Hello,

We plan and install tote storage for warehouses, and we want a robot to build into those systems. It should drive along an aisle, take totes from the shelves on either side, keep them in a rack on board and bring them to a picking station. Today people do this with trolleys and ladders. We expect to need about 100 a year.

A tote is 480 x 360 x 150 mm and weighs up to 30 kg. The robot should hold six in its rack, plus the one being handled. On our shelves each tote stands end-on, 20 mm behind the shelf front, on two ledges 250 mm apart with 120 mm free below their top. Shelf surfaces lie 450 to 2,000 mm above the floor. Taking a tote and stowing it on board should take no more than 20 s.

Aisles are 1,000 mm between shelf fronts. The robot may be 900 mm wide and 2,900 mm high, and must turn on the spot within a crossing 2,000 mm square. The concrete floor is dry, has steps of up to 4 mm at its joints, and carries printed position codes. We need 1.2 m/s. Empty, the robot may weigh 450 kg, because it goes up to mezzanines in goods lifts.

Our chargers supply 48 V. We reckon with an average draw of 400 W and want 3.5 hours between charges. A technician must be able to change the battery with the rack still loaded.

People walk in the same aisles, so the robot will be assessed to ISO 3691-4.

This is a mid-priced product. It will be built by a sheet-metal and welding shop with a small assembly team, and there is no budget for casting or moulding tools.

Kind regards

---

**What the aisle and the totes ask**

Seven totes of 30 kg make 210 kg, on a robot that I estimate at 380 kg empty: 590 kg in all. I size the brakes for this. A shelved tote's middle lies 500 + 20 + 240 = 760 mm from the aisle's centre. The hard cases are a tote held out that far, a full rack during a stop, and a small wheel at a floor joint.

**Six totes in one stack**

Two stacks of three would be lower. Side by side, with 410 mm between guides and three 40 mm posts, they need 940 mm, which is too wide. One behind the other they add about 600 mm of length, and the rear corners then sweep a 2.5 m circle. So I use one stack of six at the rear, a mast in the middle and a turning fork in front.

The levels lie at 400 to 2,200 mm. The base is 800 mm wide. Its drive wheels stand at y 260, so the fork's front corners sweep the largest circle: 2 x √(220² + 855²) = 1,766 mm.

**Keeping weight on the drive wheels**

Wheels fixed rigidly among four castors lose grip on an uneven floor. A spring could press them down, but set for the laden 1,380 N per wheel it would take 2,760 N of the empty robot's 3,730 N and leave the castors little.

I use rockers instead. The drive wheel is 200 mm ahead of the pivot and the rear castor 285 mm behind it, so the wheel takes 285/485 = 59% of the pivot's load at any payload. One 30 mm C45 axle carries both rockers. With 2,350 N acting 88 mm outside the frame, it sees 78 MPa.

Each wheel has a 400 W servo: 1.27 N m x 20 = 25 N m. The gearbox bearings carry 4 kN. At peak the pair pushes with 2 x 70 / 0.1 = 1,400 N.

**A mast with an open middle**

The tote passes between the columns into the rack, so a screw or a column in the centre would block it. Two 08B chains lift the carriage at its sides, joined by one shaft so that they cannot run apart.

Carriage, fork and tote weigh about 106 kg, or 1,040 N. The 750 W servo gives 2.39 x 20 / 0.0346 = 1,380 N before losses, and its brake holds 2,900 N. Either chain could carry the load alone, at about one seventeenth of the standard's 17.8 kN breaking load.

The overhanging fork loads the mast with about 320 N m. Each column is a 90 x 40 x 4 tube, which leans about 2 mm at the top under its half. A tote held out over a shelf adds 294 N x 0.76 m = 223 N m across the columns' weaker 40 mm width; that sideways lean must still be worked out, as it adds to the fork's sag. Size 20 rails guide two blocks a side, 200 mm apart.

**Getting under a tote**

Arms along the tote's sides would need about 40 mm on each side at every shelf place, and driven fingers at their tips. The gap between the ledges is already there, so a 240 mm deck slides into it and lifts.

A single slide with 720 mm of stroke and 150 mm of overlap would be 870 mm long and nearly touch both shelves as it turns. Two stages of 410 mm need 570 mm. A rack drives the middle stage, and a belt round that stage moves the deck twice as far.

At full reach the tote's middle is 640 mm beyond the middle of the bed's blocks: 294 N x 0.64 m = 188 N m, or about 1 kN at each block from the tote alone. I estimate the tip's sag at 5 mm, against 15 mm of clearance over a ledge; this must be measured.

The reach servo gives 0.64 x 10 / 0.016 = 400 N at the middle stage, hence about 190 N at the deck after losses. Tote and deck need some 75 N at 2 m/s². A second motor of the same 200 W type turns the fork, through 50:1 and 5:1. I count on 100 N m there; a loaded fork of about 2.7 kg m² needs 10 N m to reach 60 deg/s in 0.3 s, before seal drag. The slewing ring is open in the middle for cables.

**Stopping among people**

Scanners watch front and rear, and two more lean outward over the flanks. At a stop the wheels brake with 720 N, by motor or by spring brake. From 1.5 m/s at 590 kg that takes 1.5² x 590 / (2 x 720) = 0.92 m, and 0.2 s of response adds 0.3 m; the fields reach 1.4 m. Three stop buttons and the lift's limit switches also cut the 48 V supply of the drives.

**Sheet, tube and a few machined seats**

At 100 a year, laser cutting, folding and sawn tube need no tools of their own. Frames are S235, welded and powder-coated. Covers are 1.5 mm sheet, in aluminium on the rack to save weight high up. Beds, middle stage and deck are 6061 aluminium, because the lift and the turn axis carry them.

Welding distorts, so the rail seats, mast pads, slider faces and slewing-ring seat are machined afterwards. The rack is bolted on through shims and wide holes, and so leaves the mast's rails alone. Motors, gearboxes, rails, chains, castors and the electronics, except one small board, are bought.

**Cables that follow three motions**

Four cables climb a trough at the right front post and enter a cable chain of 53 mm radius. From the carriage they run round a loop on a tray and up through the slewing ring. Each moving driver rides on the same unit as its motor, so only supply, bus, stop and camera leads have to cross.

**Building and servicing it**

The chassis stands on trestles while axle, lift shaft and electrics go in. Columns and wheel units follow. The carriage is shimmed between its blocks, and the column feet are reamed and dowelled only after that. Then come chains, fork, rack and covers.

The rear lid lifts out between the posts, and the side covers come off sideways. The battery slides out through the rear panel after four screws, with the rack untouched.

**Check against the brief**

- Seven totes of 30 kg: places provided; to be load-tested.
- Shelf ledges: met in size; with only 5 mm on each side of the deck, the robot's aim is to be tested. The stage hangs 77 mm below the tote, plus 15 mm of clearance, within the 120 mm.
- Shelf heights: met, from 407 to 2,281 mm between the limit switches, against 450 to 2,000 mm. At the rack's lowest level, 400 mm, the deck has only 8 mm under the tote; to be tested.
- Reach: met, 805 mm in work against 720 mm.
- Both sides of the aisle: met, the fork turns 90° either way and sweeps 2 x √(220² + 270²) = 697 mm of the 1,000 mm.
- Picking station: open; I must ask you what the totes are set down on there.
- 20 s: to be tested. The moves, with both turns, add up to about 11 s before ramps. With the wheels held until the carriage is down, it must then climb to the shelf: for the highest, 100 mm at 60 mm/s and 1,500 mm at 500 mm/s, or about 5 s more. That leaves 4 s for the ramps.
- Width and height: met, 806 mm over screw heads and 2,623 mm, against 900 and 2,900 mm.
- Crossing: met, 1,766 mm against 2,000 mm.
- Speed: met by the gearing, 1.5 m/s against 1.2 m/s.
- 4 mm steps: to be tested. With a tote on the fork and an empty rack, the front castors carry an estimated 1,330 N and need 670 N of push, which asks for friction of about 0.45 at the drive wheels, whose load drops a little as they push. Small 75 mm castors are the price of a low front deck; if the floor grips less, larger ones must go in and the deck must rise.
- Floor codes: a camera between the wheels reads them; to be tested.
- Mass: 380 kg estimated; to be weighed.
- 48 V: met in nominal voltage; whether your chargers' final voltage suits a LiFePO4 battery is still to be asked. 3.5 hours: to be tested. 1,440 Wh / 400 W = 3.6 h leaves almost no reserve, and a battery that has lost 3% of its capacity falls short. A larger one, with room for it, is needed before release.
- Battery change: met, four screws and out to the rear, below the loaded rack.
- ISO 3691-4: still to be assessed. The weakest case would be a stop in reverse with a full rack and the carriage at the top, when I estimate only 50 N left on the front castors. The safety controller therefore lets the wheels run only while a switch at the foot of the mast senses the carriage, over the last 100 mm of its way down, and lets the lift climb from there only while they stand. Before release, braking tests with a full rack and an empty fork must show that the load on those castors is then enough.
- 100 a year without casting or moulding tools: met for the made pieces. Price: not costed.

design.py (build123d, millimetres) builds the pieces and their assembly, and ends with product, the parts list, where each made piece names the folder of its shop programs. Its other words: bodies: what moves as one, the first standing still; joins: how the copies of a body hold; joints: a tree, each at 0 in the pose drawn; stops: copies that meet at the end of a range; couples: gears, screws, belts and cables; rolls: how it runs on the floor; cables: drawn only; order: each copy with the way it comes from, and how far; show: about six seconds of the product at work; along: threaded on before the wire is fixed; slings: cloth or cord fast to two bodies; carries: the load of its use; yearly: how many are made in a year; spec: the ratings, loads, sizes and flows of such a product; turn: leaves its place by turning; drives: what moves each axis; tools: tool points with their payload; tolerances: datums, sizes and fits that matter, by piece. Part 1 of 5:

FILE: design.py
"""Tote-handling storage robot: a two-wheel base, a twin-column chain lift, a turning telescopic fork and a six-level rack.

x runs across, y toward the rack, z up; the origin lies on the floor under the step of the base.
The plates of a link are built around that link's origin (base, carriage, fork); pieces that repeat have their own.
"""

import math
from functools import cache
from itertools import pairwise

from build123d import *


# ---------------------------------------------------------------- sizes

# Covers
SHEET = 1.5
HALF_WIDTH, FRONT_Y, REAR_Y = 400, -490, 870
GROUND, FRONT_DECK_Z, REAR_DECK_Z = 25, 105, 245
SKIRT_X = HALF_WIDTH - SHEET
CORNER_R, REAR_SEAM_Y = 90, 835
STEP_NOTCH = [(352, 190), (238, 140)]  # half width and floor of the two steps that the carriage sinks into
DECK_EDGE_Y = 165
WELL_HALF, WELL_Y, WELL_DEPTH = 165, (-385, -105), 12  # a shallow well in the front deck, under the carriage
SCANNER_NOTCH_X, SCANNER_NOTCH_Y = 36, -415
VENT_ROWS, VENT_APEX, VENT_ARM, VENT_W = (490, 715), (20, 70, 120, 170), 55, 5
LID_HALF, LID_GAP, COVER_LIP = 282, 1, 15  # the lid lifts out between the posts, and the side covers come off sideways
REAR_FLANGE, REAR_FLANGE_Y = 20, 858  # on top of the rear panel, for the screws of lid and side covers

# Chassis
FLOOR_T, FRAME_T, PAD_T = 5, 8, 15
FLOOR_Z = GROUND + FLOOR_T
SIDE_X = 236  # inner face of the side members
SIDE_OUT = SIDE_X + FRAME_T
BEAM_Z = 80
BEAM_TOP = BEAM_Z + FRAME_T
FRONT_BEAM_Y, REAR_BEAM_Y = (-452, -331), (817, REAR_Y - SHEET)
REAR_BEAM_HALF = SKIRT_X - 1  # the rear panel's returns slide over its ends
FRONT_BEAM_HALF, FRONT_BEAM_NECK = 372, (-412, -390)  # the neck passes between the front scanner and the well
GUSSET_Y, GUSSET_H, GUSSET_TIP = (-335, 822), 48, 20  # under the ends of both beams, behind the circles that the castors sweep
CROSS_Y = (-30, 510)
CROSS_SLOT_X, CROSS_SLOT_Z, CROSS_SLOT = (-150, 0, 150), 54, (100, 30, 8)
PANE_D, PANE_T, PANE_GAP = 80, 4, 0.2  # the floor plate is closed; the code camera looks through a bonded pane
SADDLE, SADDLE_X, SADDLE_Y = (104, 14, 12), (-150, -40, 150), (100, 340)  # the looms are tied to these between the cross members
LUG_T, LUG_Y, LUG_WAIST, LUG_TOP = 12, 830, 24, 247
CASTOR_X, CASTOR_Y, CASTOR_R, CASTOR_TRAIL = 320, (-410, 745), 37.5, 22  # for warehouse floors with steps of 5 at most
CASTOR_H, CASTOR_PLATE, CASTOR_PLATE_T, CASTOR_HOLES = 94, (96, 78, 6), 4, (40, 30)

# Wheels and swing arms
# Each arm is a rocker, with the drive wheel ahead of its pivot and the rear castor behind it, so the wheel's pressure grows with the load:
# 810 N on each wheel when empty and 1380 N laden. The front castors are fixed to the chassis.
WHEEL_R, WHEEL_W, WHEEL_Y, WHEEL_RATIO = 100, 50, 260, 20
ARM_X, ARM_T, ARM_R, ARM_TAIL_H = 294, 12, 70, 16
PIVOT_Y, PIVOT_D, PIVOT_HALF, PIVOT_CROWN = 460, 30, 344, 20
SLIP = 0.04  # axle, lift shaft and pilots are this much under the bores that they go into
HUB_D, HUB_L, BUSH_D, BUSH_L, BUSH_FLANGE_D, BUSH_FLANGE = 45, 95, 34, 24, 42, 2
SWING, SWING_TRAVEL = 2, 4  # in degrees, and at the stop; it lets a wheel stand 13 above or below the line of its two castors
SWING_STOP_Y, SWING_STOP_T, SWING_STOP_H, HORN_H, RUBBER_T = 350, 12, 120, 24, 4  # a padded horn on the side member reaches through a window in the arm

# Mast
COLUMN_X, COLUMN_W, COLUMN_D, COLUMN_WALL, COLUMN_TOP = 320, 40, 90, 4, 2615
MAST_Y = 55
COLUMN_IN, COLUMN_OUT, COLUMN_BACK = COLUMN_X - COLUMN_W / 2, COLUMN_X + COLUMN_W / 2, MAST_Y + COLUMN_D / 2
# Once they are welded and straightened to 0.3, both pads are ground in one plane and each foot square to its rail's seat
MAST_FACING, PAD_SEAT_X, FOOT_PLATE_T, FOOT_HALF = 0.5, COLUMN_IN - 14, 12, 87
FOOT_T, PAD_HALF, PAD_TOP = FOOT_PLATE_T - MAST_FACING, FOOT_HALF + 8, GROUND + PAD_T - MAST_FACING
COLUMN_Z = PAD_TOP + FOOT_T
FOOT_BOLTS = [(x, MAST_Y + s * y) for s in (-1, 1) for x, y in ((315, 70), (365, 70), (365, 30))]
FOOT_DOWELS = [(340, s * 74) for s in (-1, 1)]  # y from the middle of the column
PAD_SCREW_Y = 75  # each way from the middle of the column, for the covers
COLUMN_HOLE_Z, CAP_T = 2530, 6
SILL_T, SILL_Z, SILL_HALF, SILL_BACK = 4, 145, 280, 190
SILL_TOP, SILL_WINDOW = REAR_DECK_Z - SHEET, (-150, -98, 200)
SILL_SLOT_X, SILL_SLOT = (-160, 0, 160), (140, 6)
SILL_SLOT_Y = 124  # clear of the bend

# Lift: ISO 606 08B-1 chain, size 20 profile rails
PITCH, ROLLER_D, TEETH, RUN_LINKS = 12.7, 8.51, 17, 192.5
PITCH_R = PITCH / 2 / math.sin(math.pi / TEETH)
CHAIN_X, SHAFT_Z, SHAFT_D, SHAFT_HALF = 280, 95, 25, 284
IDLER_Z = SHAFT_Z + RUN_LINKS * PITCH
IDLER_SEAT_D, IDLER_SEAT_L, IDLER_COLLAR_D, IDLER_W = 19.98, 13.8, 28, 14  # takes a 6204 bearing
IDLER_FOOT_D, IDLER_COLLAR_L = 45, 2  # the foot covers the wide hole in the column at any setting
TAKE_UP, TENSION_BAR, TENSION_BLOCK_Z = 7, 30, (-20, 48)  # a jack screw sets each idler 7 up or down, to tension its chain
LIFT_DOWN, LIFT_UP, LIFT_RATIO = -1040, 910, 20
GEARBOX_X, FLANGE_HOLES, FLANGE_T = 40, 35, 14
SHAFT_KEYS, KEY_W, KEY_H, KEY_DEPTH = [(-270, 22), (85, 56), (270, 22)], 8, 7, 4  # places and lengths of DIN 6885 A keys
LIFT_RAIL, RAIL_Z, RAIL_L, RAIL_PITCH = (20, 17.5), 205, 2280, 60  # the rails run on 20 and more past the blocks at the buffers
RAIL_SEAT_DEPTH, RAIL_SEAT_W, RAIL_SEAT_Z = 0.5, 26, (RAIL_Z - 15, RAIL_Z + RAIL_L + 15)  # ground flat once the column is welded and straightened
RAIL_X = COLUMN_IN + RAIL_SEAT_DEPTH  # the left rail is set to a straightedge, and the right one to it by running the carriage
NUT_BAR = (12, 6)  # inside the column, for the rail's screws
BLOCK_L, BLOCK_H, BLOCK_HOLES, BLOCK_THREAD_L = 77.5, 30, (16, 18), 6
SHIM_T = 1.5  # between block and slider, slid in once the carriage stands between the blocks
BUFFER_D, BUFFER_H, BUFFER_X, BUFFER_Y = 25, 20, 266, 117
STRIKER_T, STRIKER_HALF = 12, 15
STRIKER_BAR_L = 48  # with it the striker keeps each limit switch covered from the trip to 20 and more past the buffer's face
LIMIT_SWITCH, LIMIT_GAP, LIMIT_LEAD_Z = (36, 18, 18), 2.5, 42  # senses up to 5
LIMIT_LEADS = (5, 40)  # how far before its buffer each switch trips: the lower at creep speed, the upper at full speed
CREEP_SWITCH_X = -260  # on the bottom beam; it senses the left slider over the last 100 of the way down
COLUMN_EXIT_Z = 120

# Rack
TUBE, TUBE_WALL = 40, 2
POST_X, FRONT_POST_Y, REAR_POST_Y = 325, 200, 840
RACK_X = POST_X + TUBE / 2
RACK_TOP, FRONT_POST_Z, TOP_BEAM_D = 2605, 215, 120
TOP_BEAM_FRONT = COLUMN_BACK + 3  # clear of the columns at any error of welding
POST_TOP = RACK_TOP - TUBE
POST_FOOT, POST_FOOT_T, POST_BOLT_X = (82, 46, 3), 6, 31
POST_SHIM_T, POST_BOLT_HOLE = 2, 10  # the shim is picked to level the rack, and the holes give 2 each way
REAR_POST_Z = LUG_TOP + POST_SHIM_T + POST_FOOT_T
THICK_WASHER = {6: (17, 6.4, 3), 8: (21, 8.4, 4)}  # DIN 7349: outside, bore, thickness
LEVELS = [400 + 360 * k for k in range(6)]
LEDGE_IN, LEDGE_LIP, STRIP_T = 125, 30, 2
LEDGE_Y, LEDGE_L = (FRONT_POST_Y + REAR_POST_Y) / 2, REAR_POST_Y - FRONT_POST_Y - TUBE
LEDGE_X, LEDGE_W = (LEDGE_IN + RACK_X) / 2, RACK_X - LEDGE_IN
LEDGE_HOLE_X, LEDGE_HOLE_Y, LEDGE_HOLE_D = 260, 270, 7
STRIP_W, STRIP_L = 36, 520
STRIP_X = LEDGE_IN + 2 * SHEET + STRIP_W / 2  # from the edge of the ledge's flat
GUIDE_X, GUIDE_H = 205, 42  # 410 apart, for totes of 600 x 400
LINK_Z, LINK_T, LINK_FRONT, LINK_H = (290, 1000, 2000, 2530), 3, 68, 60
LINK_BOLT_Y, LINK_BOLT_Z, LINK_BOLT_HOLE = 82, 16, 13  # the holes give 2.5 each way
LINK_SHIM_T = RACK_X - LINK_T - COLUMN_OUT  # picked from 0.5 to 3.5 to fill each gap, so that the rack leaves the rails' gauge alone
PANEL_FRONT, BAND_Z, PANEL_NUT_Y = 115, 2515, 20
PANEL_BACK = REAR_POST_Y + TUBE / 2
UPPER_PANEL = [(PANEL_FRONT, 1085), (280, 1085), (520, 1835), (520, BAND_Z), (PANEL_BACK, BAND_Z), (PANEL_BACK, RACK_TOP), (PANEL_FRONT, RACK_TOP)]
LOWER_PANEL = [(480, 400), (PANEL_BACK, 400), (PANEL_BACK, 1865), (720, 1865), (480, 1150)]
TOP_BEAM_HOLES = [(-185, 150, 6), (-165, 150, 6), (-130, 150, 10), (135, 135, 10)]
STOP_BUTTON_X, STOP_BUTTON_Z, STOP_LEAD_Y, STOP_LEAD_Z, GROMMET_HOLE = 283, 1250, 846, 215, 12
BUTTON_PLATE_T, BUTTON_PLATE_REACH, CONTROLS_Z = 5, 52, 1360
FRONT_STOP_Z, FRONT_STOP_LEAD_X, FRONT_STOP_EXIT_Z = 900, 333, 230  # between the right column and its post
VENT_D = 3.5  # in tubes that are welded shut
TOTE_L, TOTE_W, TOTE_H = 480, 360, 150
CARD_HOLDER, CARD_HOLDER_Z = (150, 46, 3), 46  # on the long sides of a tote

# Cable chain
CABLE_CHAIN_X, CABLE_CHAIN_W, CABLE_CHAIN_T = 230, 30, 20
MOVING_RUN_Y, CABLE_CHAIN_R = 99, 53  # 7.5 diameters of its thickest cable
FIXED_RUN_Y = MOVING_RUN_Y + 2 * CABLE_CHAIN_R
LOOP_Z, FIXED_END_Z, MOVING_END_Z, CHAIN_END_H = 840, 1350, 1436, 20
CHAIN_WAYS, CHAIN_WAY_Y = {7: 9, 6: 1.5, 5: -5, 4: -10.5}, 3.5  # where the chain's ends grip each diameter
TROUGH_T, TROUGH_Z = 2, 405
RISER_X, RISERS, CLEAT_Z = 294, {7: 200, 6: 190, 5: 181, 4: 173}, (560, 900, 1250)  # the cables up the trough, by diameter

# Carriage: its origin lies in the top face of its plate
CARRIAGE_Z, CARRIAGE_H, CARRIAGE_HALF, CARRIAGE_FRONT = 1288, 94, 212, -485
CHEEK_T, TOP_PLATE_T = 6, 8
CROSS_TUBE_D, CROSS_TUBE_H, CROSS_TUBE_WALL = 60, 80, 5
CARRIAGE_RIB, CARRIAGE_RIB_Y = (10, 40), -229  # from arm to arm behind the slewing ring, so that the top plate stays flat under the fork
CHEEK_BACK = MAST_Y - CROSS_TUBE_D / 2
CHEEK_SLOTS, CHEEK_HOLES, CHEEK_SLOT_Z = [(-375, 76), (-218, 90)], (-450, -300), -65
TRIM_T, TRIM_H, TRIM_FRONT = 2, 30, CARRIAGE_FRONT + 15  # a strip along the top of each arm, whose lower edge shows as a seam
SLIDER_X, SLIDER_T, SLIDER_Y, SLIDER_TOP = RAIL_X - BLOCK_H - SHIM_T, 18, (14, 98), 267
SLIDER_IN, KEEPER_X = SLIDER_X - SLIDER_T, SLIDER_X - 5
BLOCK_Z = (27, 227)
COMB_Z, COMB_T, COMB_SPACER_T, KEEPER_T, COMB_TEETH = SHAFT_Z + 104 * PITCH - CARRIAGE_Z, 6, 8, 4, 5
FACE_HALF, RECESS_W, RECESS_H, RECESS_D = 215, 68, 48, 45
CABLE_HOLE, CABLE_SLOT, CABLE_BAR_Y, CABLE_BAR_T, CABLE_BAR_W = (168, -5), (60, 36, 12), -245, 5, 20
TRAY_HALF, TRAY_FRONT, TRAY_RIM = CARRIAGE_HALF - CHEEK_T, CARRIAGE_FRONT + RECESS_D + 3, 26  # the loop of the fork's cables slides on a tray
CLAMP_WAYS, CLAMP_AXIS, CLAMP_H, CLAMP_SCREW_X = {7: 10, 6: 1, 5: -7, 4: -14}, 9, 15, 20  # where a cable clamp holds each diameter
DOWN_THE_SLIDER, UNDER_THE_RING = (170, 75), 159  # heights and x of those clamps
FIXTURE_HOLES = [(s * (UNDER_THE_RING + CLAMP_SCREW_X), y) for s in (-1, 1) for y in (CABLE_BAR_Y, -420)]  # one lets the driver at the clamp
CLAMP_ACCESS = (UNDER_THE_RING - CLAMP_SCREW_X, CABLE_BAR_Y)  # for the clamp's other screw

# Turn
TURN_Y, TURN_RANGE, RING_H = -325, 95, 30
TURN_MODULE, RING_TEETH, TURN_PINION_TEETH, TURN_RATIO = 2, 120, 24, 50
TURN_PINION_Y = TURN_Y + TURN_MODULE * (RING_TEETH + TURN_PINION_TEETH) / 2
INNER_RING_PCD, OUTER_RING_PCD = 138, 200
RING_SEAT_D, RING_SEAT_DEPTH, RING_HOLE_D = 170, 1.5, 106  # milled after welding, in one set-up with the bore for the gearbox
DOG_R, DOG_D, DOG_H, DOG_STOP, TURN_STOP_T = 140, 25, 26, 96.5, 10

# Fork: its origin lies on the turn axis, under its base plate
FORK_HALF, FORK_Y, PLATE_T = 220, (-172, 270), 10
FORK_HOLE_D, CABLE_POST, CABLE_POST_X = 60, (10, 50), -36  # a post hangs through the slewing ring, and its clamp leads the cables round
CABLE_POST_L = RING_H + CARRIAGE_H - CABLE_BAR_T - 2 * CLAMP_AXIS
STAGE_HALF, STROKE, DECK_HALF, DECK_T, MIDDLE_HALF = 270, 410, 120, 15, 76
STAGE_BACK = 300  # beds, middle plate and rails reach back past the deck, to spread the blocks
BED_X, BED, BED_FRONT, BED_SKIM = 55, 40, -120, 0.5  # square bar, whose top is milled as a seat for the blocks
BED_SCREW_Y, BED_COUNTERBORE = (-100, -40, 24, 135, 220), 10  # the last screw stands between the blocks
BED_GRIP, BED_BLOCK_GRIP = 32, 5  # the metal under the heads of a bed's own screws, and of its blocks' screws
MINI_RAIL, MINI_H, MINI_PITCH, MINI_HOLES, MINI_THREAD_L = (15, 9.5), 16, 40, 12.5, 4  # size 15 miniature rails
BED_BLOCK_Y, DECK_BLOCK_Y = (174, 266), (-144, -236)
MIDDLE_Z = PLATE_T + BED - BED_SKIM + MINI_H
MIDDLE_MID, MIDDLE_TOP = MIDDLE_Z + PLATE_T / 2, MIDDLE_Z + PLATE_T
RIB_X, RIB_Z = (20, 32), 32  # two ribs hang between the beds and carry the tote's moment
SHOULDER_X, SHOULDER_H, RACK_LIP = BED_X + MINI_RAIL[0] / 2, 3, 4  # the rails lie against shoulders and the rack against a lip
DECK_Z = MIDDLE_TOP + MINI_H
DECK_TOP = DECK_Z + DECK_T
BED_CABLE_HOLES, BED_CABLE_D, BED_CABLE_Z = (0, 48, 85), 18, 24
FORK_DOWEL, BED_DOWEL_Y, MOUNT_DOWEL_Y = (6, 16), (-70, 110), 12  # ISO 2338
DIAMOND_SHANK = 5.98  # turned to face its dowel, and set in its reamed hole with retaining compound
DIAMOND_D, DIAMOND_LAND, DIAMOND_W = 5.9, 0.6, 4.6  # the head of a diamond pin gives 0.3 each way toward its dowel, and 0.05 across
REACH_MODULE, REACH_PINION_TEETH, REACH_RATIO = 1, 32, 10
REACH_Y, REACH_Z, REACH_FACE_X, MOUNT_HALF = 200, 40.5, -109, 39
RACK_W, RACK_Y, RACK_PITCH_Z = 10, (-240, 240), REACH_Z + REACH_MODULE * REACH_PINION_TEETH / 2
BELT_X, BELT_W, BELT_T, BELT_PITCH, BELT_PLAY = 96.5, 15, 1.6, 5, 0.5  # HTD 5M
BELT_L, PULLEY_R, PULLEY_TEETH, ECCENTRIC = 1100, 11.4, 15, 1  # turning a pulley's sleeve tensions the belt
PULLEY_Y, BELT_Z = (BELT_L - PULLEY_TEETH * BELT_PITCH) / 4, MIDDLE_MID - ECCENTRIC
CLAMP_Y, CLAMP_HOLES, CLAMP_W, CLAMP_L, CLAMP_T = 210, 13, 37, 30, 5
UPPER_RUN_Z, LOWER_RUN_Z = BELT_Z + PULLEY_R, BELT_Z - PULLEY_R - 2 * BELT_PLAY
CLAMP_POST_W, CLAMP_SPACER_T = 40, round(DECK_Z - UPPER_RUN_Z - BELT_T)
RACK_GAPS = [REACH_Y + k * math.pi * REACH_MODULE for k in range(-139, 13)]
TURN_PINION_Z, REACH_PINION_Z, PINION_HUB_D = (6, 18, 34), (13, 23, 33), 28
TURN_BACKLASH, REACH_BACKLASH = 0.12, 0.1  # off the teeth of each of the two gears
ACCESS_D = 6.5  # lets the screws of the lower blocks in
STOP_LUG_D, STOP_LUG_H = 20, 14
STOP_POST, STOP_POST_Y, PEG_D, PEG_H, PEG_Z, PEG_STUD = (24, 30, 53), 215, 15, 13, 56, (4, 8)
STOP_REACH = STOP_POST[1] / 2 + PEG_H + STOP_LUG_D / 2  # from the middle of a stop to the lug that it meets
DECK_STOP, DECK_STOP_Y, DECK_PEG = (30, 36, 14), STOP_POST_Y - STROKE, 10
DECK_STRIP_X, HOME_SENSOR = 97, (-108, -130)
GUARD_T, GUARD_Y, GUARD_IN, GUARD_H, GUARD_BEVEL = 2, (-270, 190), 137, 132, (13, 15)
GUARD_FOOT_W, GUARD_FOOT_Y = 25, -165
GUARD_MOUTH = 70  # over this length the lip runs out, and steers in a tote that stands up to 18 aside
PERFORATION_D, PERFORATION_PITCH, PERFORATION_Z, PERFORATION_ROWS = 13, 27, 35, 5
TOTE_ON_DECK_Y = 40

# Bought drives: flange, pilot, bolt circle, shaft, shaft length, screw
FRAME_60, FRAME_80 = (60, 50, 70, 14, 30, 5), (80, 70, 90, 19, 35, 6)
WHEEL_MOTOR_L, LIFT_MOTOR_L, SMALL_MOTOR_L = 140, 165, 115
SMALL_GEARBOX, LIFT_GEARBOX = (60, 85, 55, 55), (90, 90, 45, 95)  # side, length, depth of the input axis, reach of the motor face
PLUGS, PLUG_H = (55, 18), 16  # power and encoder plug, from the motor's back
OUTPUT_D, OUTPUT_PILOT, OUTPUT_PCD, OUTPUT_L = 14, 40, 52, 33
PINION_KEYWAY = (5, OUTPUT_D / 2 + 2.3)  # DIN 6885, for a key 5 x 5

# Electrics, as length, width and height of the case
PLATE_Z, PLATE_HALF, PLATE_FRONT = BEAM_TOP + 5, 269, 505  # aluminium, which spreads the heat of drivers and resistor
BATTERY_X, BATTERY, BATTERY_WINDOW = -160, (310, 200, 140), (-225, -95, 600, 800)
BATTERY_GUIDE, BATTERY_GUIDE_Y, BATTERY_PLAY, BATTERY_LEAD_IN = (8, 290, 10), 713, 0.5, (5, 30)
CONTACTOR_Y, CHARGE_CONTACTOR_Y, CONTROL_FUSE_Y = 745, 812, 795
DRIVER, SMALL_DRIVER, COMPUTER, SAFETY = (130, 40, 90), (140, 60, 32), (160, 120, 50), (110, 120, 45)
TERMINALS, RESISTOR, CONTACTOR, CONVERTER, FUSE, SOCKET = (110, 40, 35), (130, 40, 22), (56, 50, 60), (110, 70, 35), (70, 30, 30), (60, 50, 60)
CONTROL_FUSE, TOTE_SENSOR, EAR, EAR_T, TERMINAL_H = (40, 24, 30), (32, 14, 30), 8, 3, 8
# Shrouds round the plugs of a unit: its end, then from and to across and upward
DRIVER_SOCKETS = [(-1, -17, 17, 65, 89), (-1, -6, 20, 37, 63), (1, -13, 13, 68, 78)]
COMPUTER_SOCKETS, SAFETY_SOCKETS, CONVERTER_SOCKETS = [(1, -56, 15, 13, 47)], [(1, -57, 57, 11, 44)], [(-1, -25, 33, 11, 33)]
CONTACT_D, CONTACT_L, SIGNAL_PLUG = 8, 15, (18, 8, 10)
BOARD_L, BOARD_W, BOARD_T, BOARD_HOLES, STANDOFF_H = 100, 70, 1.6, (45, 30), 8
BOARD_CONNECTORS = {"supply": (-30, 27), "stop": (-10, 27), "field": (8, 27), "fan": (26, 27), "bus": (-28, -27)}
SCANNER_Z, FRONT_SCANNER_Y, CAMERA_Z, BRACKET_T = 45, -425, 100, 3
# Two more scanners hang under the lowest ledges and watch the flanks, which the rear corners sweep to 729 from the middle. They lean outward:
# their planes pass 10 over the deck's edge, are under 200 from 95 beside it, and meet the floor 840 from the middle.
FLANK_X, FLANK_TILT, FLANK_DROP, FLANK_BRACKET = 219, 30, 101, (60, 96, 36)  # the bracket's corner, and its width, leg and flange
FLANK_LEAD, FLANK_CLIP_Z = (RISER_X - 2, FRONT_POST_Y + 14), 265  # a clip on the front post holds each lead where it goes down into the base

# Metric screws: pitch, clearance hole
THREAD = {3: (0.5, 3.4), 4: (0.7, 4.5), 5: (0.8, 5.5), 6: (1, 6.6), 8: (1.25, 9), 10: (1.5, 11)}
STANDARD = {"Cap screw": "ISO4762", "Button screw": "ISO7380", "Cover screw": "ISO7380", "Countersunk screw": "ISO10642", "Set screw": "ISO4026"}
CLINCH_HOLE = {4: 5.4, 5: 6.4}
RIVET_NUT = {4: (6, 3, 9), 8: (11, 5, 14)}  # hole, start of the thread, length as set

UP, DOWN, LEFT, RIGHT, FORE, AFT = (0, 0, 1), (0, 0, -1), (-1, 0, 0), (1, 0, 0), (0, -1, 0), (0, 1, 0)
SIDES = (-1, 1)
HERE = Location()
CUT = Mode.SUBTRACT


# ---------------------------------------------------------------- places


def facing(point, way, x=None):
    """A place at point whose z points that way."""
    return Location(Plane(point, x_dir=x, z_dir=way))


def corners(u, v):
    return [(a * u, b * v) for a in SIDES for b in SIDES]


def on_circle(d, count, start=0):
    return [(d / 2 * math.cos(math.radians(start + 360 * k / count)), d / 2 * math.sin(math.radians(start + 360 * k / count))) for k in range(count)]


def motor_on(gearbox, sizes):
    return gearbox * facing((0, sizes[3], -sizes[2]), FORE, RIGHT)


CARRIAGE = Pos(0, 0, CARRIAGE_Z)
FORK = CARRIAGE * Pos(0, TURN_Y, RING_H)
TURNED = Rot(0, 0, 90)

SIDE_MEMBER_AT = [Pos(s * (SIDE_X + FRAME_T / 2), 0, 0) for s in SIDES]
CROSS_MEMBER_AT = [Pos(0, y + FRAME_T / 2, 0) for y in CROSS_Y]
PAD_AT, FOOT_AT = ([Pos(0, MAST_Y, z) * Rot(0, 0, turn) for turn in (180, 0)] for z in (GROUND, PAD_TOP))
LUG_AT = [Pos(s * POST_X, LUG_Y, BEAM_TOP) for s in SIDES]
GUSSET_AT = [Pos(0, y, z) * Rot(0, 0, turn) for turn in (180, 0) for y, z in zip(GUSSET_Y, (CASTOR_H, BEAM_Z))]
PANE_AT = Pos(0, WHEEL_Y, GROUND + (FLOOR_T - PANE_T) / 2)
SADDLE_AT = [Pos(x, y, FLOOR_Z) for y in SADDLE_Y for x in SADDLE_X]
SLOT_GROMMET_AT = [facing((x, y + FRAME_T, CROSS_SLOT_Z), AFT, RIGHT) for y in CROSS_Y for x in CROSS_SLOT_X]
CASTOR_AT = [Pos(s * CASTOR_X, y, 0) for y in CASTOR_Y for s in SIDES]
CASTOR_WHEEL_AT = [place * facing((0, CASTOR_TRAIL, CASTOR_R), RIGHT) for place in CASTOR_AT]
PIVOT_AXLE_AT = facing((0, PIVOT_Y, WHEEL_R), RIGHT, UP)
ARM_AT = [Pos(s * ARM_X, PIVOT_Y, WHEEL_R) for s in SIDES]
HUB_AT = [facing((s * ARM_X, PIVOT_Y, WHEEL_R), (s, 0, 0), UP) for s in SIDES]
BUSH_AT = [place * Rot(turn, 0, 0) * Pos(0, 0, HUB_L / 2) for place in HUB_AT for turn in (180, 0)]
AXLE_WASHER_AT = [facing((s * PIVOT_HALF, PIVOT_Y, WHEEL_R), (s, 0, 0)) for s in SIDES]
SWING_STOP_AT = [Pos(0, SWING_STOP_Y, WHEEL_R) * Rot(0, 0, turn) for turn in (180, 0)]
RUBBER_AT = [place * facing((ARM_X, 0, s * HORN_H / 2), (0, 0, s), RIGHT) for s in SIDES for place in SWING_STOP_AT]
WHEEL_AT = [facing((s * (ARM_X + ARM_T / 2), WHEEL_Y, WHEEL_R), (s, 0, 0), UP) for s in SIDES]
WHEEL_MOTOR_AT = [place * Pos(0, 0, -ARM_T) for place in WHEEL_AT]

COLUMN_AT = [Pos(s * COLUMN_X, MAST_Y, COLUMN_Z) for s in SIDES]
DOWEL_AT = [Pos(s * x, MAST_Y + y, COLUMN_Z - 24) for s in SIDES for x, y in FOOT_DOWELS]
SHAFT_AT = facing((0, MAST_Y, SHAFT_Z), RIGHT, FORE)
BEARING_AT = [facing((s * SIDE_X, MAST_Y, SHAFT_Z), (-s, 0, 0), UP) for s in SIDES]
SPROCKET_AT = [facing((s * CHAIN_X, MAST_Y, SHAFT_Z), (-s, 0, 0), FORE) for s in SIDES]
KEY_AT = [SHAFT_AT * facing((SHAFT_D / 2 - KEY_DEPTH, 0, x), RIGHT, UP) for x, _ in SHAFT_KEYS]
IDLER_AT = [facing((s * CHAIN_X, MAST_Y, IDLER_Z), (-s, 0, 0), AFT) for s in SIDES]
TENSION_BLOCK_AT = [Pos(s * (COLUMN_IN + COLUMN_WALL + TENSION_BAR / 2), MAST_Y, IDLER_Z) * Rot(0, 0, turn) for s, turn in ((-1, 180), (1, 0))]
CAP_AT = [Pos(s * COLUMN_X, MAST_Y, COLUMN_TOP - CAP_T) * Rot(0, 0, turn) for s, turn in ((-1, 180), (1, 0))]
LIFT_GEARBOX_AT = facing((GEARBOX_X, MAST_Y, SHAFT_Z), LEFT, UP)
LIFT_MOTOR_AT = motor_on(LIFT_GEARBOX_AT, LIFT_GEARBOX)
RAIL_AT = [facing((s * RAIL_X, MAST_Y, RAIL_Z), (-s, 0, 0), UP) for s in SIDES]
BLOCK_AT = [facing((s * RAIL_X, MAST_Y, CARRIAGE_Z + z), (-s, 0, 0), UP) for s in SIDES for z in BLOCK_Z]
STRIKER_ENDS = [(CARRIAGE_Z + SLIDER_TOP - STRIKER_BAR_L + LIFT_DOWN, 1), (CARRIAGE_Z + SLIDER_TOP + STRIKER_T + LIFT_UP, -1)]  # where it stops, and the way back
LIFT_BUFFER_AT = [facing((s * BUFFER_X, BUFFER_Y, z - back * BUFFER_H), (0, 0, back)) for s in SIDES for z, back in STRIKER_ENDS]
BUFFER_LUG_AT = [Pos(0, 0, z - back * (BUFFER_H + STRIKER_T / 2)) * Rot(0, turn, 0) for turn in (180, 0) for z, back in STRIKER_ENDS]
LIMIT_AT = [facing((-BUFFER_X - STRIKER_HALF - LIMIT_GAP - LIMIT_SWITCH[0], COLUMN_BACK, z + back * lead), AFT, RIGHT)
    for (z, back), lead in zip(STRIKER_ENDS, LIMIT_LEADS)]
CREEP_SWITCH_AT = facing((CREEP_SWITCH_X, SLIDER_Y[1] + LIMIT_GAP + LIMIT_SWITCH[0], SILL_TOP), UP, FORE)
COLUMN_GROMMET_Z = [place.position.Z + back * LIMIT_LEAD_Z for place, (_, back) in zip(LIMIT_AT, STRIKER_ENDS)] + [COLUMN_EXIT_Z]
COLUMN_GROMMET_AT = [facing((-COLUMN_X, COLUMN_BACK, z), AFT) for z in COLUMN_GROMMET_Z]

FRONT_POST_AT = [Pos(s * POST_X, FRONT_POST_Y, FRONT_POST_Z) for s in SIDES]
REAR_POST_AT = [Pos(s * POST_X, REAR_POST_Y, REAR_POST_Z) for s in SIDES]
TOP_BEAM_AT = Pos(0, TOP_BEAM_FRONT + TOP_BEAM_D / 2, RACK_TOP - TUBE / 2)
PANEL_AT = [Pos(s * (RACK_X + SHEET / 2), 0, 0) for s in SIDES]
LEDGE_AT = [Pos(s * LEDGE_X, LEDGE_Y, z - STRIP_T) * Rot(0, 0, turn) for s, turn in ((-1, 180), (1, 0)) for z in LEVELS]
GUIDE_AT = [[Pos(s * LEDGE_X, LEDGE_Y, z - STRIP_T) for z in LEVELS] for s in SIDES]
STRIP_AT = [Pos(s * STRIP_X, LEDGE_Y, z - STRIP_T) for s in SIDES for z in LEVELS]
LINK_AT = [Pos(s * (RACK_X - LINK_T / 2), 0, z) for s in SIDES for z in LINK_Z]
LINK_SHIM_AT = [Pos(s * (COLUMN_OUT + LINK_SHIM_T / 2), LINK_BOLT_Y, z) for s in SIDES for z in LINK_Z]
ROOF_RAIL_AT = [Pos(s * POST_X, 0, RACK_TOP - TUBE / 2) for s in SIDES]
REAR_RAIL_AT = Pos(0, REAR_POST_Y, RACK_TOP - TUBE / 2)
STOP_BUTTON_AT, CONTROLS_AT = ([facing((s * STOP_BUTTON_X, REAR_POST_Y - TUBE / 2, z), AFT, (0, 0, s)) for s in SIDES] for z in (STOP_BUTTON_Z, CONTROLS_Z))
STOP_BUTTON_AT.append(facing((POST_X, FRONT_POST_Y - TUBE / 2 - BUTTON_PLATE_REACH, FRONT_STOP_Z), RIGHT, DOWN))
POST_GROMMET_AT = [facing((s * (POST_X - TUBE / 2), STOP_LEAD_Y, STOP_BUTTON_Z), (-s, 0, 0)) for s in SIDES]
FOOT_GROMMET_AT = [facing((s * POST_X, STOP_LEAD_Y, REAR_POST_Z - POST_FOOT_T), DOWN) for s in SIDES]
FRONT_GROMMET_AT = [facing((FRONT_STOP_LEAD_X, FRONT_POST_Y - TUBE / 2, z), FORE) for z in (FRONT_STOP_Z, FRONT_STOP_EXIT_Z)]
PANEL_NUTS = [(LEDGE_Y - PANEL_NUT_Y, LEVELS[5]), (LEDGE_Y + PANEL_NUT_Y, LEVELS[1]), (LEDGE_Y + PANEL_NUT_Y, LEVELS[2])]
PANEL_NUT_DROP = STRIP_T + 18
PANEL_NUT_AT = [facing((s * (RACK_X - SHEET), y, z - PANEL_NUT_DROP), (-s, 0, 0)) for s in SIDES for y, z in PANEL_NUTS]

CLEAT_AT = [Pos(0, 0, z) for z in CLEAT_Z]
CHAIN_PIN = facing((0, 0, -CHAIN_END_H - 7), RIGHT)
CHAIN_END_AT = [Pos(CABLE_CHAIN_X, FIXED_RUN_Y, FIXED_END_Z), Pos(CABLE_CHAIN_X, MOVING_RUN_Y, MOVING_END_Z) * Rot(0, 0, 180)]

SLIDER_AT = [CARRIAGE * Pos(s * (SLIDER_X - SLIDER_T / 2), 0, 0) for s in SIDES]
STRIKER_AT = [CARRIAGE * Pos(0, 0, SLIDER_TOP + STRIKER_T / 2) * Rot(0, turn, 0) for turn in (180, 0)]
STRIKER_BAR_AT = [CARRIAGE * Pos(s * BUFFER_X, BUFFER_Y, SLIDER_TOP) for s in SIDES]
CARRIAGE_GROMMET_AT = CARRIAGE * Pos(*CABLE_HOLE, 0)
CABLE_CLAMP_AT = [CARRIAGE * facing((SLIDER_IN, MAST_Y, z), LEFT, FORE)
    for z in DOWN_THE_SLIDER] + [CARRIAGE * Pos(UNDER_THE_RING, CABLE_BAR_Y, CABLE_BAR_T - CARRIAGE_H)]
CROSS_TUBE_AT = CARRIAGE * Pos(0, MAST_Y, -TOP_PLATE_T - CROSS_TUBE_H / 2)
CARRIAGE_RIB_AT = CARRIAGE * Pos(0, CARRIAGE_RIB_Y, -TOP_PLATE_T)
CHEEK_AT = [CARRIAGE * Pos(s * (CARRIAGE_HALF - CHEEK_T / 2), 0, 0) for s in SIDES]
TRIM_AT = [CARRIAGE * Pos(s * (CARRIAGE_HALF + TRIM_T / 2), 0, 0) for s in SIDES]
COMB_AT = [CARRIAGE * Pos(s * CHAIN_X, MAST_Y - PITCH_R, COMB_Z) for s in SIDES]
COMB_SPACER_AT = [CARRIAGE * Pos(s * (SLIDER_X + COMB_SPACER_T / 2), MAST_Y - PITCH_R, COMB_Z) for s in SIDES]
KEEPER_AT = [CARRIAGE * Pos(s * KEEPER_X, SLIDER_Y[0], COMB_Z) * Rot(0, turn, 0) for s, turn in ((-1, 180), (1, 0))]
RING_AT = CARRIAGE * Pos(0, TURN_Y, 0)
TURN_GEARBOX_AT = CARRIAGE * Pos(0, TURN_PINION_Y, -TOP_PLATE_T)
TURN_MOTOR_AT = motor_on(TURN_GEARBOX_AT, SMALL_GEARBOX)
TURN_BUFFER_AT = [RING_AT * Rot(0, 0, s * DOG_STOP) * facing((s * (DOG_D / 2 + BUFFER_H), -DOG_R, RING_H / 2), (-s, 0, 0), UP) for s in SIDES]
DOG_AT = FORK * facing((0, -DOG_R, 0), DOWN)
TURN_SWITCH_AT = RING_AT * facing((DOG_R + DOG_D / 2 + LIMIT_GAP + LIMIT_SWITCH[0], 0, 0), UP, LEFT)  # it senses the dog at a turn of 90
HEIGHT_SENSOR_AT = CARRIAGE * facing((-SLIDER_IN, 20, 53), RIGHT, UP)

FORK_GROMMET_AT, CABLE_POST_AT = FORK * Pos(0, 0, PLATE_T), FORK * Pos(CABLE_POST_X, 0, 0)
FORK_CLAMP_AT = CABLE_POST_AT * facing((0, 0, -CABLE_POST_L), DOWN, AFT)
REACH_GEARBOX_AT = FORK * facing((REACH_FACE_X, REACH_Y, REACH_Z), RIGHT, UP)
REACH_MOTOR_AT = motor_on(REACH_GEARBOX_AT, SMALL_GEARBOX)
BED_AT = [FORK * Pos(s * BED_X, 0, PLATE_T) for s in SIDES]
BED_GROMMET_AT = [FORK * facing((s * (BED_X + BED / 2), y, BED_CABLE_Z), (s, 0, 0)) for s in SIDES for y in BED_CABLE_HOLES]
MINI_RAIL_AT = [FORK * facing((s * BED_X, (STAGE_BACK - STAGE_HALF) / 2, z), way, along)
    for z, way, along in ((MIDDLE_Z, DOWN, AFT), (MIDDLE_TOP, UP, FORE)) for s in SIDES]
MINI_BLOCK_AT = [FORK * facing((s * BED_X, y, z), way, AFT) for row, z, way in ((BED_BLOCK_Y, MIDDLE_Z, DOWN), (DECK_BLOCK_Y, MIDDLE_TOP, UP)) for s in SIDES
    for y in row]
RING_DOWELS = [(s * OUTER_RING_PCD / 2, 0) for s in SIDES]
BED_DOWELS = [(s * BED_X, y) for s in SIDES for y in BED_DOWEL_Y]
MOUNT_DOWELS = [(REACH_FACE_X + PLATE_T / 2, REACH_Y + s * MOUNT_DOWEL_Y) for s in SIDES]
FORK_PIN_AT = [FORK * facing((x, y, PLATE_T), DOWN, RIGHT) for x, y in RING_DOWELS] + [FORK * facing((x, y, 0), UP, AFT) for x, y in BED_DOWELS + MOUNT_DOWELS]
FORK_DOWEL_AT, DIAMOND_PIN_AT = FORK_PIN_AT[::2], FORK_PIN_AT[1::2]  # a dowel places each piece, and a diamond pin clocks it
PULLEY_AT = [FORK * facing((MIDDLE_HALF, s * PULLEY_Y, BELT_Z), RIGHT, UP) for s in SIDES]
CLAMP_AT = [FORK * Pos(BELT_X, CLAMP_Y, LOWER_RUN_Z), FORK * Pos(BELT_X, -CLAMP_Y, UPPER_RUN_Z) * Rot(0, 180, 0)]
STOP_POST_AT = FORK * Pos(0, STOP_POST_Y, PLATE_T)
PEG_AT = [STOP_POST_AT * facing((0, s * STOP_POST[1] / 2, PEG_Z - PLATE_T), (0, s, 0)) for s in SIDES]
DECK_STOP_AT = FORK * Pos(0, DECK_STOP_Y, DECK_Z)
DECK_PEG_AT = [DECK_STOP_AT * facing((0, s * DECK_STOP[1] / 2, -MINI_H / 2), (0, s, 0)) for s in SIDES]
STOP_LUG_AT = [FORK * Pos(0, y, MIDDLE_TOP) for y in (DECK_STOP_Y - STOP_REACH, STOP_POST_Y + STOP_REACH)]
STOP_SLEEVE_AT = [place * facing((0, 0, -PLATE_T), DOWN) for place in STOP_LUG_AT]
DECK_STRIP_AT = [FORK * Pos(s * DECK_STRIP_X, 0, DECK_TOP) for s in SIDES]
FORK_CAMERA_AT = FORK * Pos(10, 253, PLATE_T)
TOTE_SENSOR_AT, HOME_SENSOR_AT = (FORK * Pos(x, y, PLATE_T) * TURNED for x, y in ((-150, -60), HOME_SENSOR))
REFLECTOR_AT = FORK * facing((*HOME_SENSOR, DECK_Z), DOWN, RIGHT)
SMALL_DRIVER_AT = [CARRIAGE * facing((130, -100, -TOP_PLATE_T), DOWN, AFT), FORK * Pos(150, 55, PLATE_T) * Rot(0, 0, -90)]
TOTE_AT = [FORK * Pos(0, TOTE_ON_DECK_Y, DECK_TOP + STRIP_T), Pos(0, LEDGE_Y, LEVELS[3])]

DRIVER_AT = [Pos(x, 600, PLATE_Z) * TURNED for x in (-10, 50, 110)]  # left wheel, lift, right wheel
TERMINALS_AT, RESISTOR_AT, CONVERTER_AT = Pos(180, 600, PLATE_Z) * TURNED, Pos(238, 600, PLATE_Z) * TURNED, Pos(25, 775, PLATE_Z) * TURNED
CONTACTOR_AT = [Pos(x, y, PLATE_Z) for x, y in ((215, CONTACTOR_Y), (125, CONTACTOR_Y), (125, CHARGE_CONTACTOR_Y))]
CONTROL_FUSE_AT = Pos(215, CONTROL_FUSE_Y, PLATE_Z)
FUSE_AT, SOCKET_AT = Pos(-100, 535, PLATE_Z), Pos(-200, REAR_Y - BATTERY[0] - SOCKET[1] / 2, PLATE_Z)
BATTERY_AT = Pos(BATTERY_X, REAR_Y, PLATE_Z)
CONTACT_AT = [SOCKET_AT * facing((s * 15, SOCKET[1] / 2, 35), AFT) for s in SIDES]
SIGNAL_PLUG_AT = SOCKET_AT * facing((0, SOCKET[1] / 2, 15), AFT, RIGHT)
BATTERY_GUIDE_AT = [Pos(BATTERY_X + s * (BATTERY[1] / 2 + BATTERY_PLAY + BATTERY_GUIDE[0] / 2), BATTERY_GUIDE_Y, PLATE_Z + BATTERY_GUIDE[2] / 2) * Rot(0, turn, 0)
    for s, turn in ((-1, 180), (1, 0))]
COMPUTER_AT, SAFETY_AT = Pos(-150, -180, FLOOR_Z) * TURNED, Pos(160, -180, FLOOR_Z) * TURNED
BOARD_AT = Pos(10, -180, FLOOR_Z + STANDOFF_H)
STANDOFF_AT = [BOARD_AT * Pos(x, y, -STANDOFF_H) for x, y in corners(*BOARD_HOLES)]
SCANNER_AT = [Pos(0, FRONT_SCANNER_Y, SCANNER_Z), Pos(0, REAR_Y, SCANNER_Z) * Rot(0, 0, 180)]
FLANK_BRACKET_AT = [Pos(s * FLANK_X, LEDGE_Y, LEVELS[0] - STRIP_T - SHEET - BRACKET_T) * Rot(0, 0, turn) for s, turn in ((-1, 180), (1, 0))]
FLANK_SCANNER_AT = [place * Rot(0, FLANK_TILT, 0) * Pos(0, 0, -FLANK_DROP) * TURNED for place in FLANK_BRACKET_AT]
FLANK_CLIP_AT = [facing((s * FLANK_LEAD[0], FLANK_LEAD[1], FLANK_CLIP_Z), UP, (s, 0, 0)) for s in SIDES]
CAMERA_AT = Pos(0, WHEEL_Y, CAMERA_Z)
CAMERA_BACK = WHEEL_Y + 35
CHARGER_AT, ANTENNA_AT = facing((225, REAR_Y, 125), AFT, RIGHT), facing((40, REAR_Y, 200), AFT, RIGHT)
ISOLATOR_AT, FAN_AT = facing((225, REAR_Y - SHEET, 190), FORE, RIGHT), facing((125, REAR_Y - SHEET, 190), FORE, RIGHT)


# ---------------------------------------------------------------- screws


class Screws:
    """Like screws: where their heads bear and which way they point, at each of the places "on" (or on both sides, if paired)."""

    sets = []

    def __init__(self, kind, points, way, on=(HERE,), paired=False, body="base"):
        flips = SIDES if paired else (1,)
        self.enlist(kind, [[place * facing((s * x, y, z), (-s * way[0], -way[1], -way[2])) for x, y, z in points] for place in on for s in flips], body)

    def enlist(self, kind, rows, body):
        self.kind, self.rows = kind, rows
        self.size, self.length = (int(n) for n in kind.split(" M")[1].split("x"))
        self.spots = [spot for row in rows for spot in row]
        first = 1 + sum(len(other.spots) for other in self.sets if other.kind == kind)
        self.names = [[f"{kind}-{first + r * len(row) + k}" for k in range(len(row))] for r, row in enumerate(rows)]
        self.bodies = [body] * len(rows) if isinstance(body, str) else body
        self.sets.append(self)

    def seen_from(self, place):
        return [place.inverse() * spot for spot in self.spots]


class RivetNuts(Screws):
    """What takes a set of screws in the thin wall of a tube, which lies so far under their heads."""

    sets = []

    def __init__(self, screws, under):
        self.enlist(f"Rivet nut M{screws.size}x{RIVET_NUT[screws.size][2]}", [[spot * Pos(0, 0, -under) for spot in row] for row in screws.rows], "base")


def at_level(points, z):
    return [(x, y, z) for x, y in points]


def ear_holes(sizes):
    length, width, _ = sizes
    return corners(length / 2 + EAR, width / 2 - 15) if width > 80 else [(s * (length / 2 + EAR), 0) for s in SIDES]


def ear_screws(sizes, on, length, body="base"):
    return Screws(f"Cap screw M4x{length}", at_level(ear_holes(sizes), EAR_T), DOWN, on, body=body)


def motor_screws(frame, on, body):
    return Screws(f"Cap screw M{frame[5]}x{16 if frame is FRAME_60 else 20}", at_level(on_circle(frame[2], 4, 45), -8), UP, on, body=body)


ARMS, WHEELS = ("left arm", "right arm"), ("left wheel", "right wheel")

CASTOR_SCREWS = Screws("Cap screw M8x12", at_level(corners(*CASTOR_HOLES), CASTOR_H - CASTOR_PLATE_T), UP, CASTOR_AT, body=("base", "base", *ARMS))
AXLE_SET_SCREWS = Screws("Set screw M5x20", [(0, PIVOT_Y + (PIVOT_D - SLIP) / 2 + PIVOT_CROWN, WHEEL_R)], FORE, SIDE_MEMBER_AT)
AXLE_SCREWS = Screws("Cap screw M10x25", [(PIVOT_HALF + 3, PIVOT_Y, WHEEL_R)], LEFT, paired=True)
HUB_GEARBOX_SCREWS = Screws("Cap screw M8x25", at_level(on_circle(116, 6, 30), -ARM_T), UP, WHEEL_AT, body=ARMS)
WHEEL_MOTOR_SCREWS = motor_screws(FRAME_60, WHEEL_MOTOR_AT, ARMS)
RIM_SCREWS = Screws("Cap screw M6x40", at_level(on_circle(146, 8), 58), DOWN, WHEEL_AT, body=WHEELS)

BEARING_SCREWS = Screws("Cap screw M10x35", at_level(corners(FLANGE_HOLES, FLANGE_HOLES), -FRAME_T), UP, BEARING_AT)
BEARING_NUT_AT = [spot * facing((0, 0, -FRAME_T - FLANGE_T), DOWN) for spot in BEARING_SCREWS.spots]
BEARING_SET_SCREWS = Screws("Set screw M6x6", [((SHAFT_D - SLIP) / 2 + 6, 0, 31)], LEFT, BEARING_AT, body="lift shaft")
SPROCKET_SET_SCREWS = Screws("Set screw M6x6", [(SHAFT_D / 2 + 3 + 6, 0, 13)], LEFT, SPROCKET_AT, body="lift shaft")
LIFT_GEARBOX_SCREWS = Screws("Cap screw M6x20", at_level(corners(FLANGE_HOLES, FLANGE_HOLES), FRAME_T), DOWN, [LIFT_GEARBOX_AT])
HOLLOW_SHAFT_SCREW = Screws("Set screw M6x6", [((SHAFT_D - SLIP) / 2 + 6, 0, -LIFT_GEARBOX[1] - 7)], LEFT, [LIFT_GEARBOX_AT], body="lift shaft")
LIFT_MOTOR_SCREWS = motor_screws(FRAME_80, [LIFT_MOTOR_AT], "base")
FOOT_SCREWS = Screws("Cap screw M10x25", at_level(FOOT_BOLTS, COLUMN_Z), DOWN, paired=True)
RAIL_HOLES = [RAIL_PITCH * (k + 0.5) for k in range(RAIL_L // RAIL_PITCH)]
RAIL_SCREWS = Screws("Cap screw M5x20", [(x, 0, 9) for x in RAIL_HOLES], DOWN, RAIL_AT)
IDLER_SCREWS = Screws("Cap screw M8x50", [(0, 0, 10)], DOWN, IDLER_AT)
JACK_SCREWS = Screws("Cap screw M8x50", [(0, 0, COLUMN_TOP - IDLER_Z)], DOWN, TENSION_BLOCK_AT)
SILL_SCREWS = Screws("Cap screw M8x20", [(COLUMN_X, COLUMN_BACK + SILL_T, z) for z in (165, 215)], FORE, paired=True)
LIMIT_SCREWS = Screws("Cap screw M3x25", [(6, s * 5.5, LIMIT_SWITCH[2]) for s in SIDES], DOWN, LIMIT_AT + [CREEP_SWITCH_AT, TURN_SWITCH_AT],
    body=("base", "base", "base", "carriage"))

LINK_SCREWS = Screws("Cap screw M8x25", [(RACK_X + THICK_WASHER[8][2], LINK_BOLT_Y, z + s * LINK_BOLT_Z) for z in LINK_Z for s in SIDES], LEFT, paired=True)
LUG_SCREWS = Screws("Cap screw M6x25", [(s * POST_BOLT_X, 0, REAR_POST_Z + THICK_WASHER[6][2] - BEAM_TOP) for s in SIDES], DOWN, LUG_AT)
LINK_WASHER_AT, POST_WASHER_AT = ([spot * Pos(0, 0, -THICK_WASHER[screws.size][2]) for spot in screws.spots] for screws in (LINK_SCREWS, LUG_SCREWS))
ROOF_SCREWS = Screws("Cover screw M4x10", [(POST_X, y, RACK_TOP + SHEET) for y in (260, LEDGE_Y, 780)], DOWN, paired=True)
FRONT_POST_SCREWS = Screws("Cover screw M4x10", [(RACK_X + SHEET, FRONT_POST_Y, z) for z in (1200, 1650, 2100)], LEFT, paired=True)
REAR_POST_SCREWS = Screws("Cover screw M4x10", [(RACK_X + SHEET, REAR_POST_Y, z) for z in (450, 1150, 1780)], LEFT, paired=True)
BAND_SCREWS = Screws("Cover screw M4x10", [(RACK_X + SHEET, y, RACK_TOP - TUBE / 2) for y in (280, 800)], LEFT, paired=True)
LEDGE_SCREWS = Screws("Cover screw M4x6", [(RACK_X + SHEET, y, z - PANEL_NUT_DROP) for y, z in PANEL_NUTS], LEFT, paired=True)
STOP_BUTTON_SCREWS = Screws("Cap screw M4x8", [(s * 40, 0, EAR_T) for s in SIDES], DOWN, STOP_BUTTON_AT + CONTROLS_AT)
TROUGH_SCREWS = Screws("Button screw M4x10", [(RACK_X - TUBE - TROUGH_T, FRONT_POST_Y - 8, z) for z in (450, 700, 1060)], RIGHT)
CHAIN_END_SCREWS = Screws("Button screw M4x10", [(s * 5, CABLE_CHAIN_T / 2 + TROUGH_T, -CHAIN_END_H / 2) for s in SIDES], FORE, CHAIN_END_AT,
    body=("base", "carriage"))

LINK_NUTS = RivetNuts(LINK_SCREWS, THICK_WASHER[8][2] + LINK_T + LINK_SHIM_T)
SILL_NUTS, TROUGH_NUTS = RivetNuts(SILL_SCREWS, SILL_T), RivetNuts(TROUGH_SCREWS, TROUGH_T)
ROOF_NUTS, FRONT_POST_NUTS, REAR_POST_NUTS, BAND_NUTS = (RivetNuts(screws, SHEET) for screws in (ROOF_SCREWS, FRONT_POST_SCREWS, REAR_POST_SCREWS, BAND_SCREWS))

FRONT_COVER_SCREWS, REAR_COVER_SCREWS = (Screws("Cover screw M5x10", [(HALF_WIDTH, y, top - GUSSET_TIP / 2),
    (HALF_WIDTH, MAST_Y + s * PAD_SCREW_Y, (GROUND + PAD_TOP) / 2)], LEFT, paired=True) for s, y, top in zip(SIDES, GUSSET_Y, (CASTOR_H, BEAM_Z)))
DECK_EDGE_SCREWS = Screws("Cover screw M4x6", [(s * 255, SILL_BACK - 12, REAR_DECK_Z) for s in SIDES], DOWN)
LID_SCREWS, COVER_TOP_SCREWS = (Screws("Cover screw M4x6", [(s * x, REAR_FLANGE_Y, REAR_DECK_Z) for s in SIDES], DOWN) for x in (100, 385))
FLANGE_NUT_AT = [spot * facing((0, 0, -2 * SHEET), DOWN) for spot in LID_SCREWS.spots + COVER_TOP_SCREWS.spots]
REAR_PANEL_SCREWS = Screws("Cover screw M5x10", [(x, REAR_Y, BEAM_Z + FRAME_T / 2) for x in (-370, -160, 70, 370)], FORE)
BATTERY_SCREWS = Screws("Button screw M5x10", [(x, 3, BATTERY[2] / 2 + z) for x, z in corners(BATTERY[1] / 2 + 14, 45)], FORE, [BATTERY_AT])
BATTERY_NUT_AT = [spot * facing((0, 0, -3 - SHEET), DOWN) for spot in BATTERY_SCREWS.spots]
PLATE_SCREWS = Screws("Button screw M5x10", [(x, y, PLATE_Z) for x in (-42, 208) for y in (CROSS_Y[1] + FRAME_T / 2, 845)], DOWN)
PLATE_DEVICE_SCREWS = [ear_screws(sizes, on, 8)
    for sizes, on in ((DRIVER, DRIVER_AT), (TERMINALS, [TERMINALS_AT]), (RESISTOR, [RESISTOR_AT]), (CONVERTER, [CONVERTER_AT]),
    (CONTACTOR, CONTACTOR_AT), (FUSE, [FUSE_AT]), (CONTROL_FUSE, [CONTROL_FUSE_AT]), (SOCKET, [SOCKET_AT]))]
BATTERY_GUIDE_SCREWS = Screws("Cap screw M4x16", [(place.position.X, BATTERY_GUIDE_Y + y, PLATE_Z + BATTERY_GUIDE[2])
    for place in BATTERY_GUIDE_AT for y in (-125, -18, 90)], DOWN)
FLOOR_DEVICE_SCREWS = [ear_screws(COMPUTER, [COMPUTER_AT], 8), ear_screws(SAFETY, [SAFETY_AT], 8)]
BOARD_SCREWS = Screws("Cap screw M3x6", [(0, 0, STANDOFF_H + BOARD_T)], DOWN, STANDOFF_AT)
FRONT_SCANNER_SCREWS, FLANK_SCANNER_SCREWS = (Screws("Cap screw M4x12", [(s * 20, BRACKET_T, 22) for s in SIDES], FORE, on)
    for on in (SCANNER_AT[:1], FLANK_SCANNER_AT))
REAR_SCANNER_SCREWS = Screws("Button screw M4x10", [(s * 20, SHEET, 22) for s in SIDES], FORE, SCANNER_AT[1:])
SCANNER_FOOT_SCREWS = Screws("Cap screw M4x8", [(s * 42, FRONT_SCANNER_Y - 15, FLOOR_Z + BRACKET_T) for s in SIDES], DOWN)
CAMERA_SCREWS = Screws("Cap screw M4x10", [(s * 22, CAMERA_BACK + BRACKET_T, CAMERA_Z + 25) for s in SIDES], FORE)
CAMERA_FOOT_SCREWS = Screws("Cap screw M4x8", [(s * 22, CAMERA_BACK + 24, FLOOR_Z + BRACKET_T) for s in SIDES], DOWN)
CHARGER_SCREWS = Screws("Button screw M4x10", [(s * 45, 0, -SHEET) for s in SIDES], UP, [CHARGER_AT])
ANTENNA_SCREWS = Screws("Button screw M4x10", [(s * 16, 0, -SHEET) for s in SIDES], UP, [ANTENNA_AT])
ISOLATOR_SCREWS = Screws("Button screw M4x10", [(0, s * 24, -SHEET) for s in SIDES], UP, [ISOLATOR_AT])
FAN_SCREWS = Screws("Button screw M4x10", at_level(corners(25, 25), -SHEET), UP, [FAN_AT])

BLOCK_SCREWS = Screws("Cap screw M5x25", at_level(corners(*BLOCK_HOLES[::-1]), BLOCK_H + SHIM_T + SLIDER_T), DOWN, BLOCK_AT, body="carriage")
COMB_SCREWS = Screws("Cap screw M6x35", [(SLIDER_IN, 35, COMB_Z + z) for z in (-22, 0, 22)], RIGHT, [CARRIAGE], paired=True, body="carriage")
KEEPER_SCREWS = Screws("Cap screw M5x12", [(0, -KEEPER_T, s * 11) for s in SIDES], AFT, KEEPER_AT, body="carriage")
CHAIN_BRACKET_SCREWS = Screws("Button screw M5x10", [(SLIDER_IN - TROUGH_T, MOVING_RUN_Y - 23, MOVING_END_Z - CARRIAGE_Z + z) for z in (-30, -10)], RIGHT,
    [CARRIAGE], body="carriage")
HEIGHT_SENSOR_SCREWS = Screws("Cap screw M4x20", [(s * 15, 0, 12) for s in SIDES], DOWN, [HEIGHT_SENSOR_AT], body="carriage")
CABLE_CLAMP_SCREWS = Screws("Cap screw M4x20", [(s * CLAMP_SCREW_X, 0, CLAMP_H) for s in SIDES], DOWN, CABLE_CLAMP_AT, body="carriage")
TRAY_SCREWS = Screws("Button screw M4x6", at_level([(0, CABLE_BAR_Y)] + [(s * (TRAY_HALF - CABLE_BAR_W / 2), y) for s in SIDES
    for y in (CABLE_BAR_Y, TRAY_FRONT + 16)], -CARRIAGE_H - SHEET), UP, [CARRIAGE], body="carriage")
FACE_SCREWS = Screws("Cover screw M4x10", [(x, CARRIAGE_FRONT + 16, SHEET) for x in (-180, -90, 90, 180)], DOWN, [CARRIAGE], body="carriage")
TURN_GEARBOX_SCREWS = Screws("Cap screw M5x16", at_level(on_circle(OUTPUT_PCD, 4, 45), TOP_PLATE_T), DOWN, [TURN_GEARBOX_AT], body="carriage")
TURN_MOTOR_SCREWS = motor_screws(FRAME_60, [TURN_MOTOR_AT], "carriage")
TURN_PINION_SCREW = Screws("Set screw M4x5", [(OUTPUT_D / 2 + 2 + 5, 0, 12)], LEFT, [TURN_GEARBOX_AT], body="turn pinion")
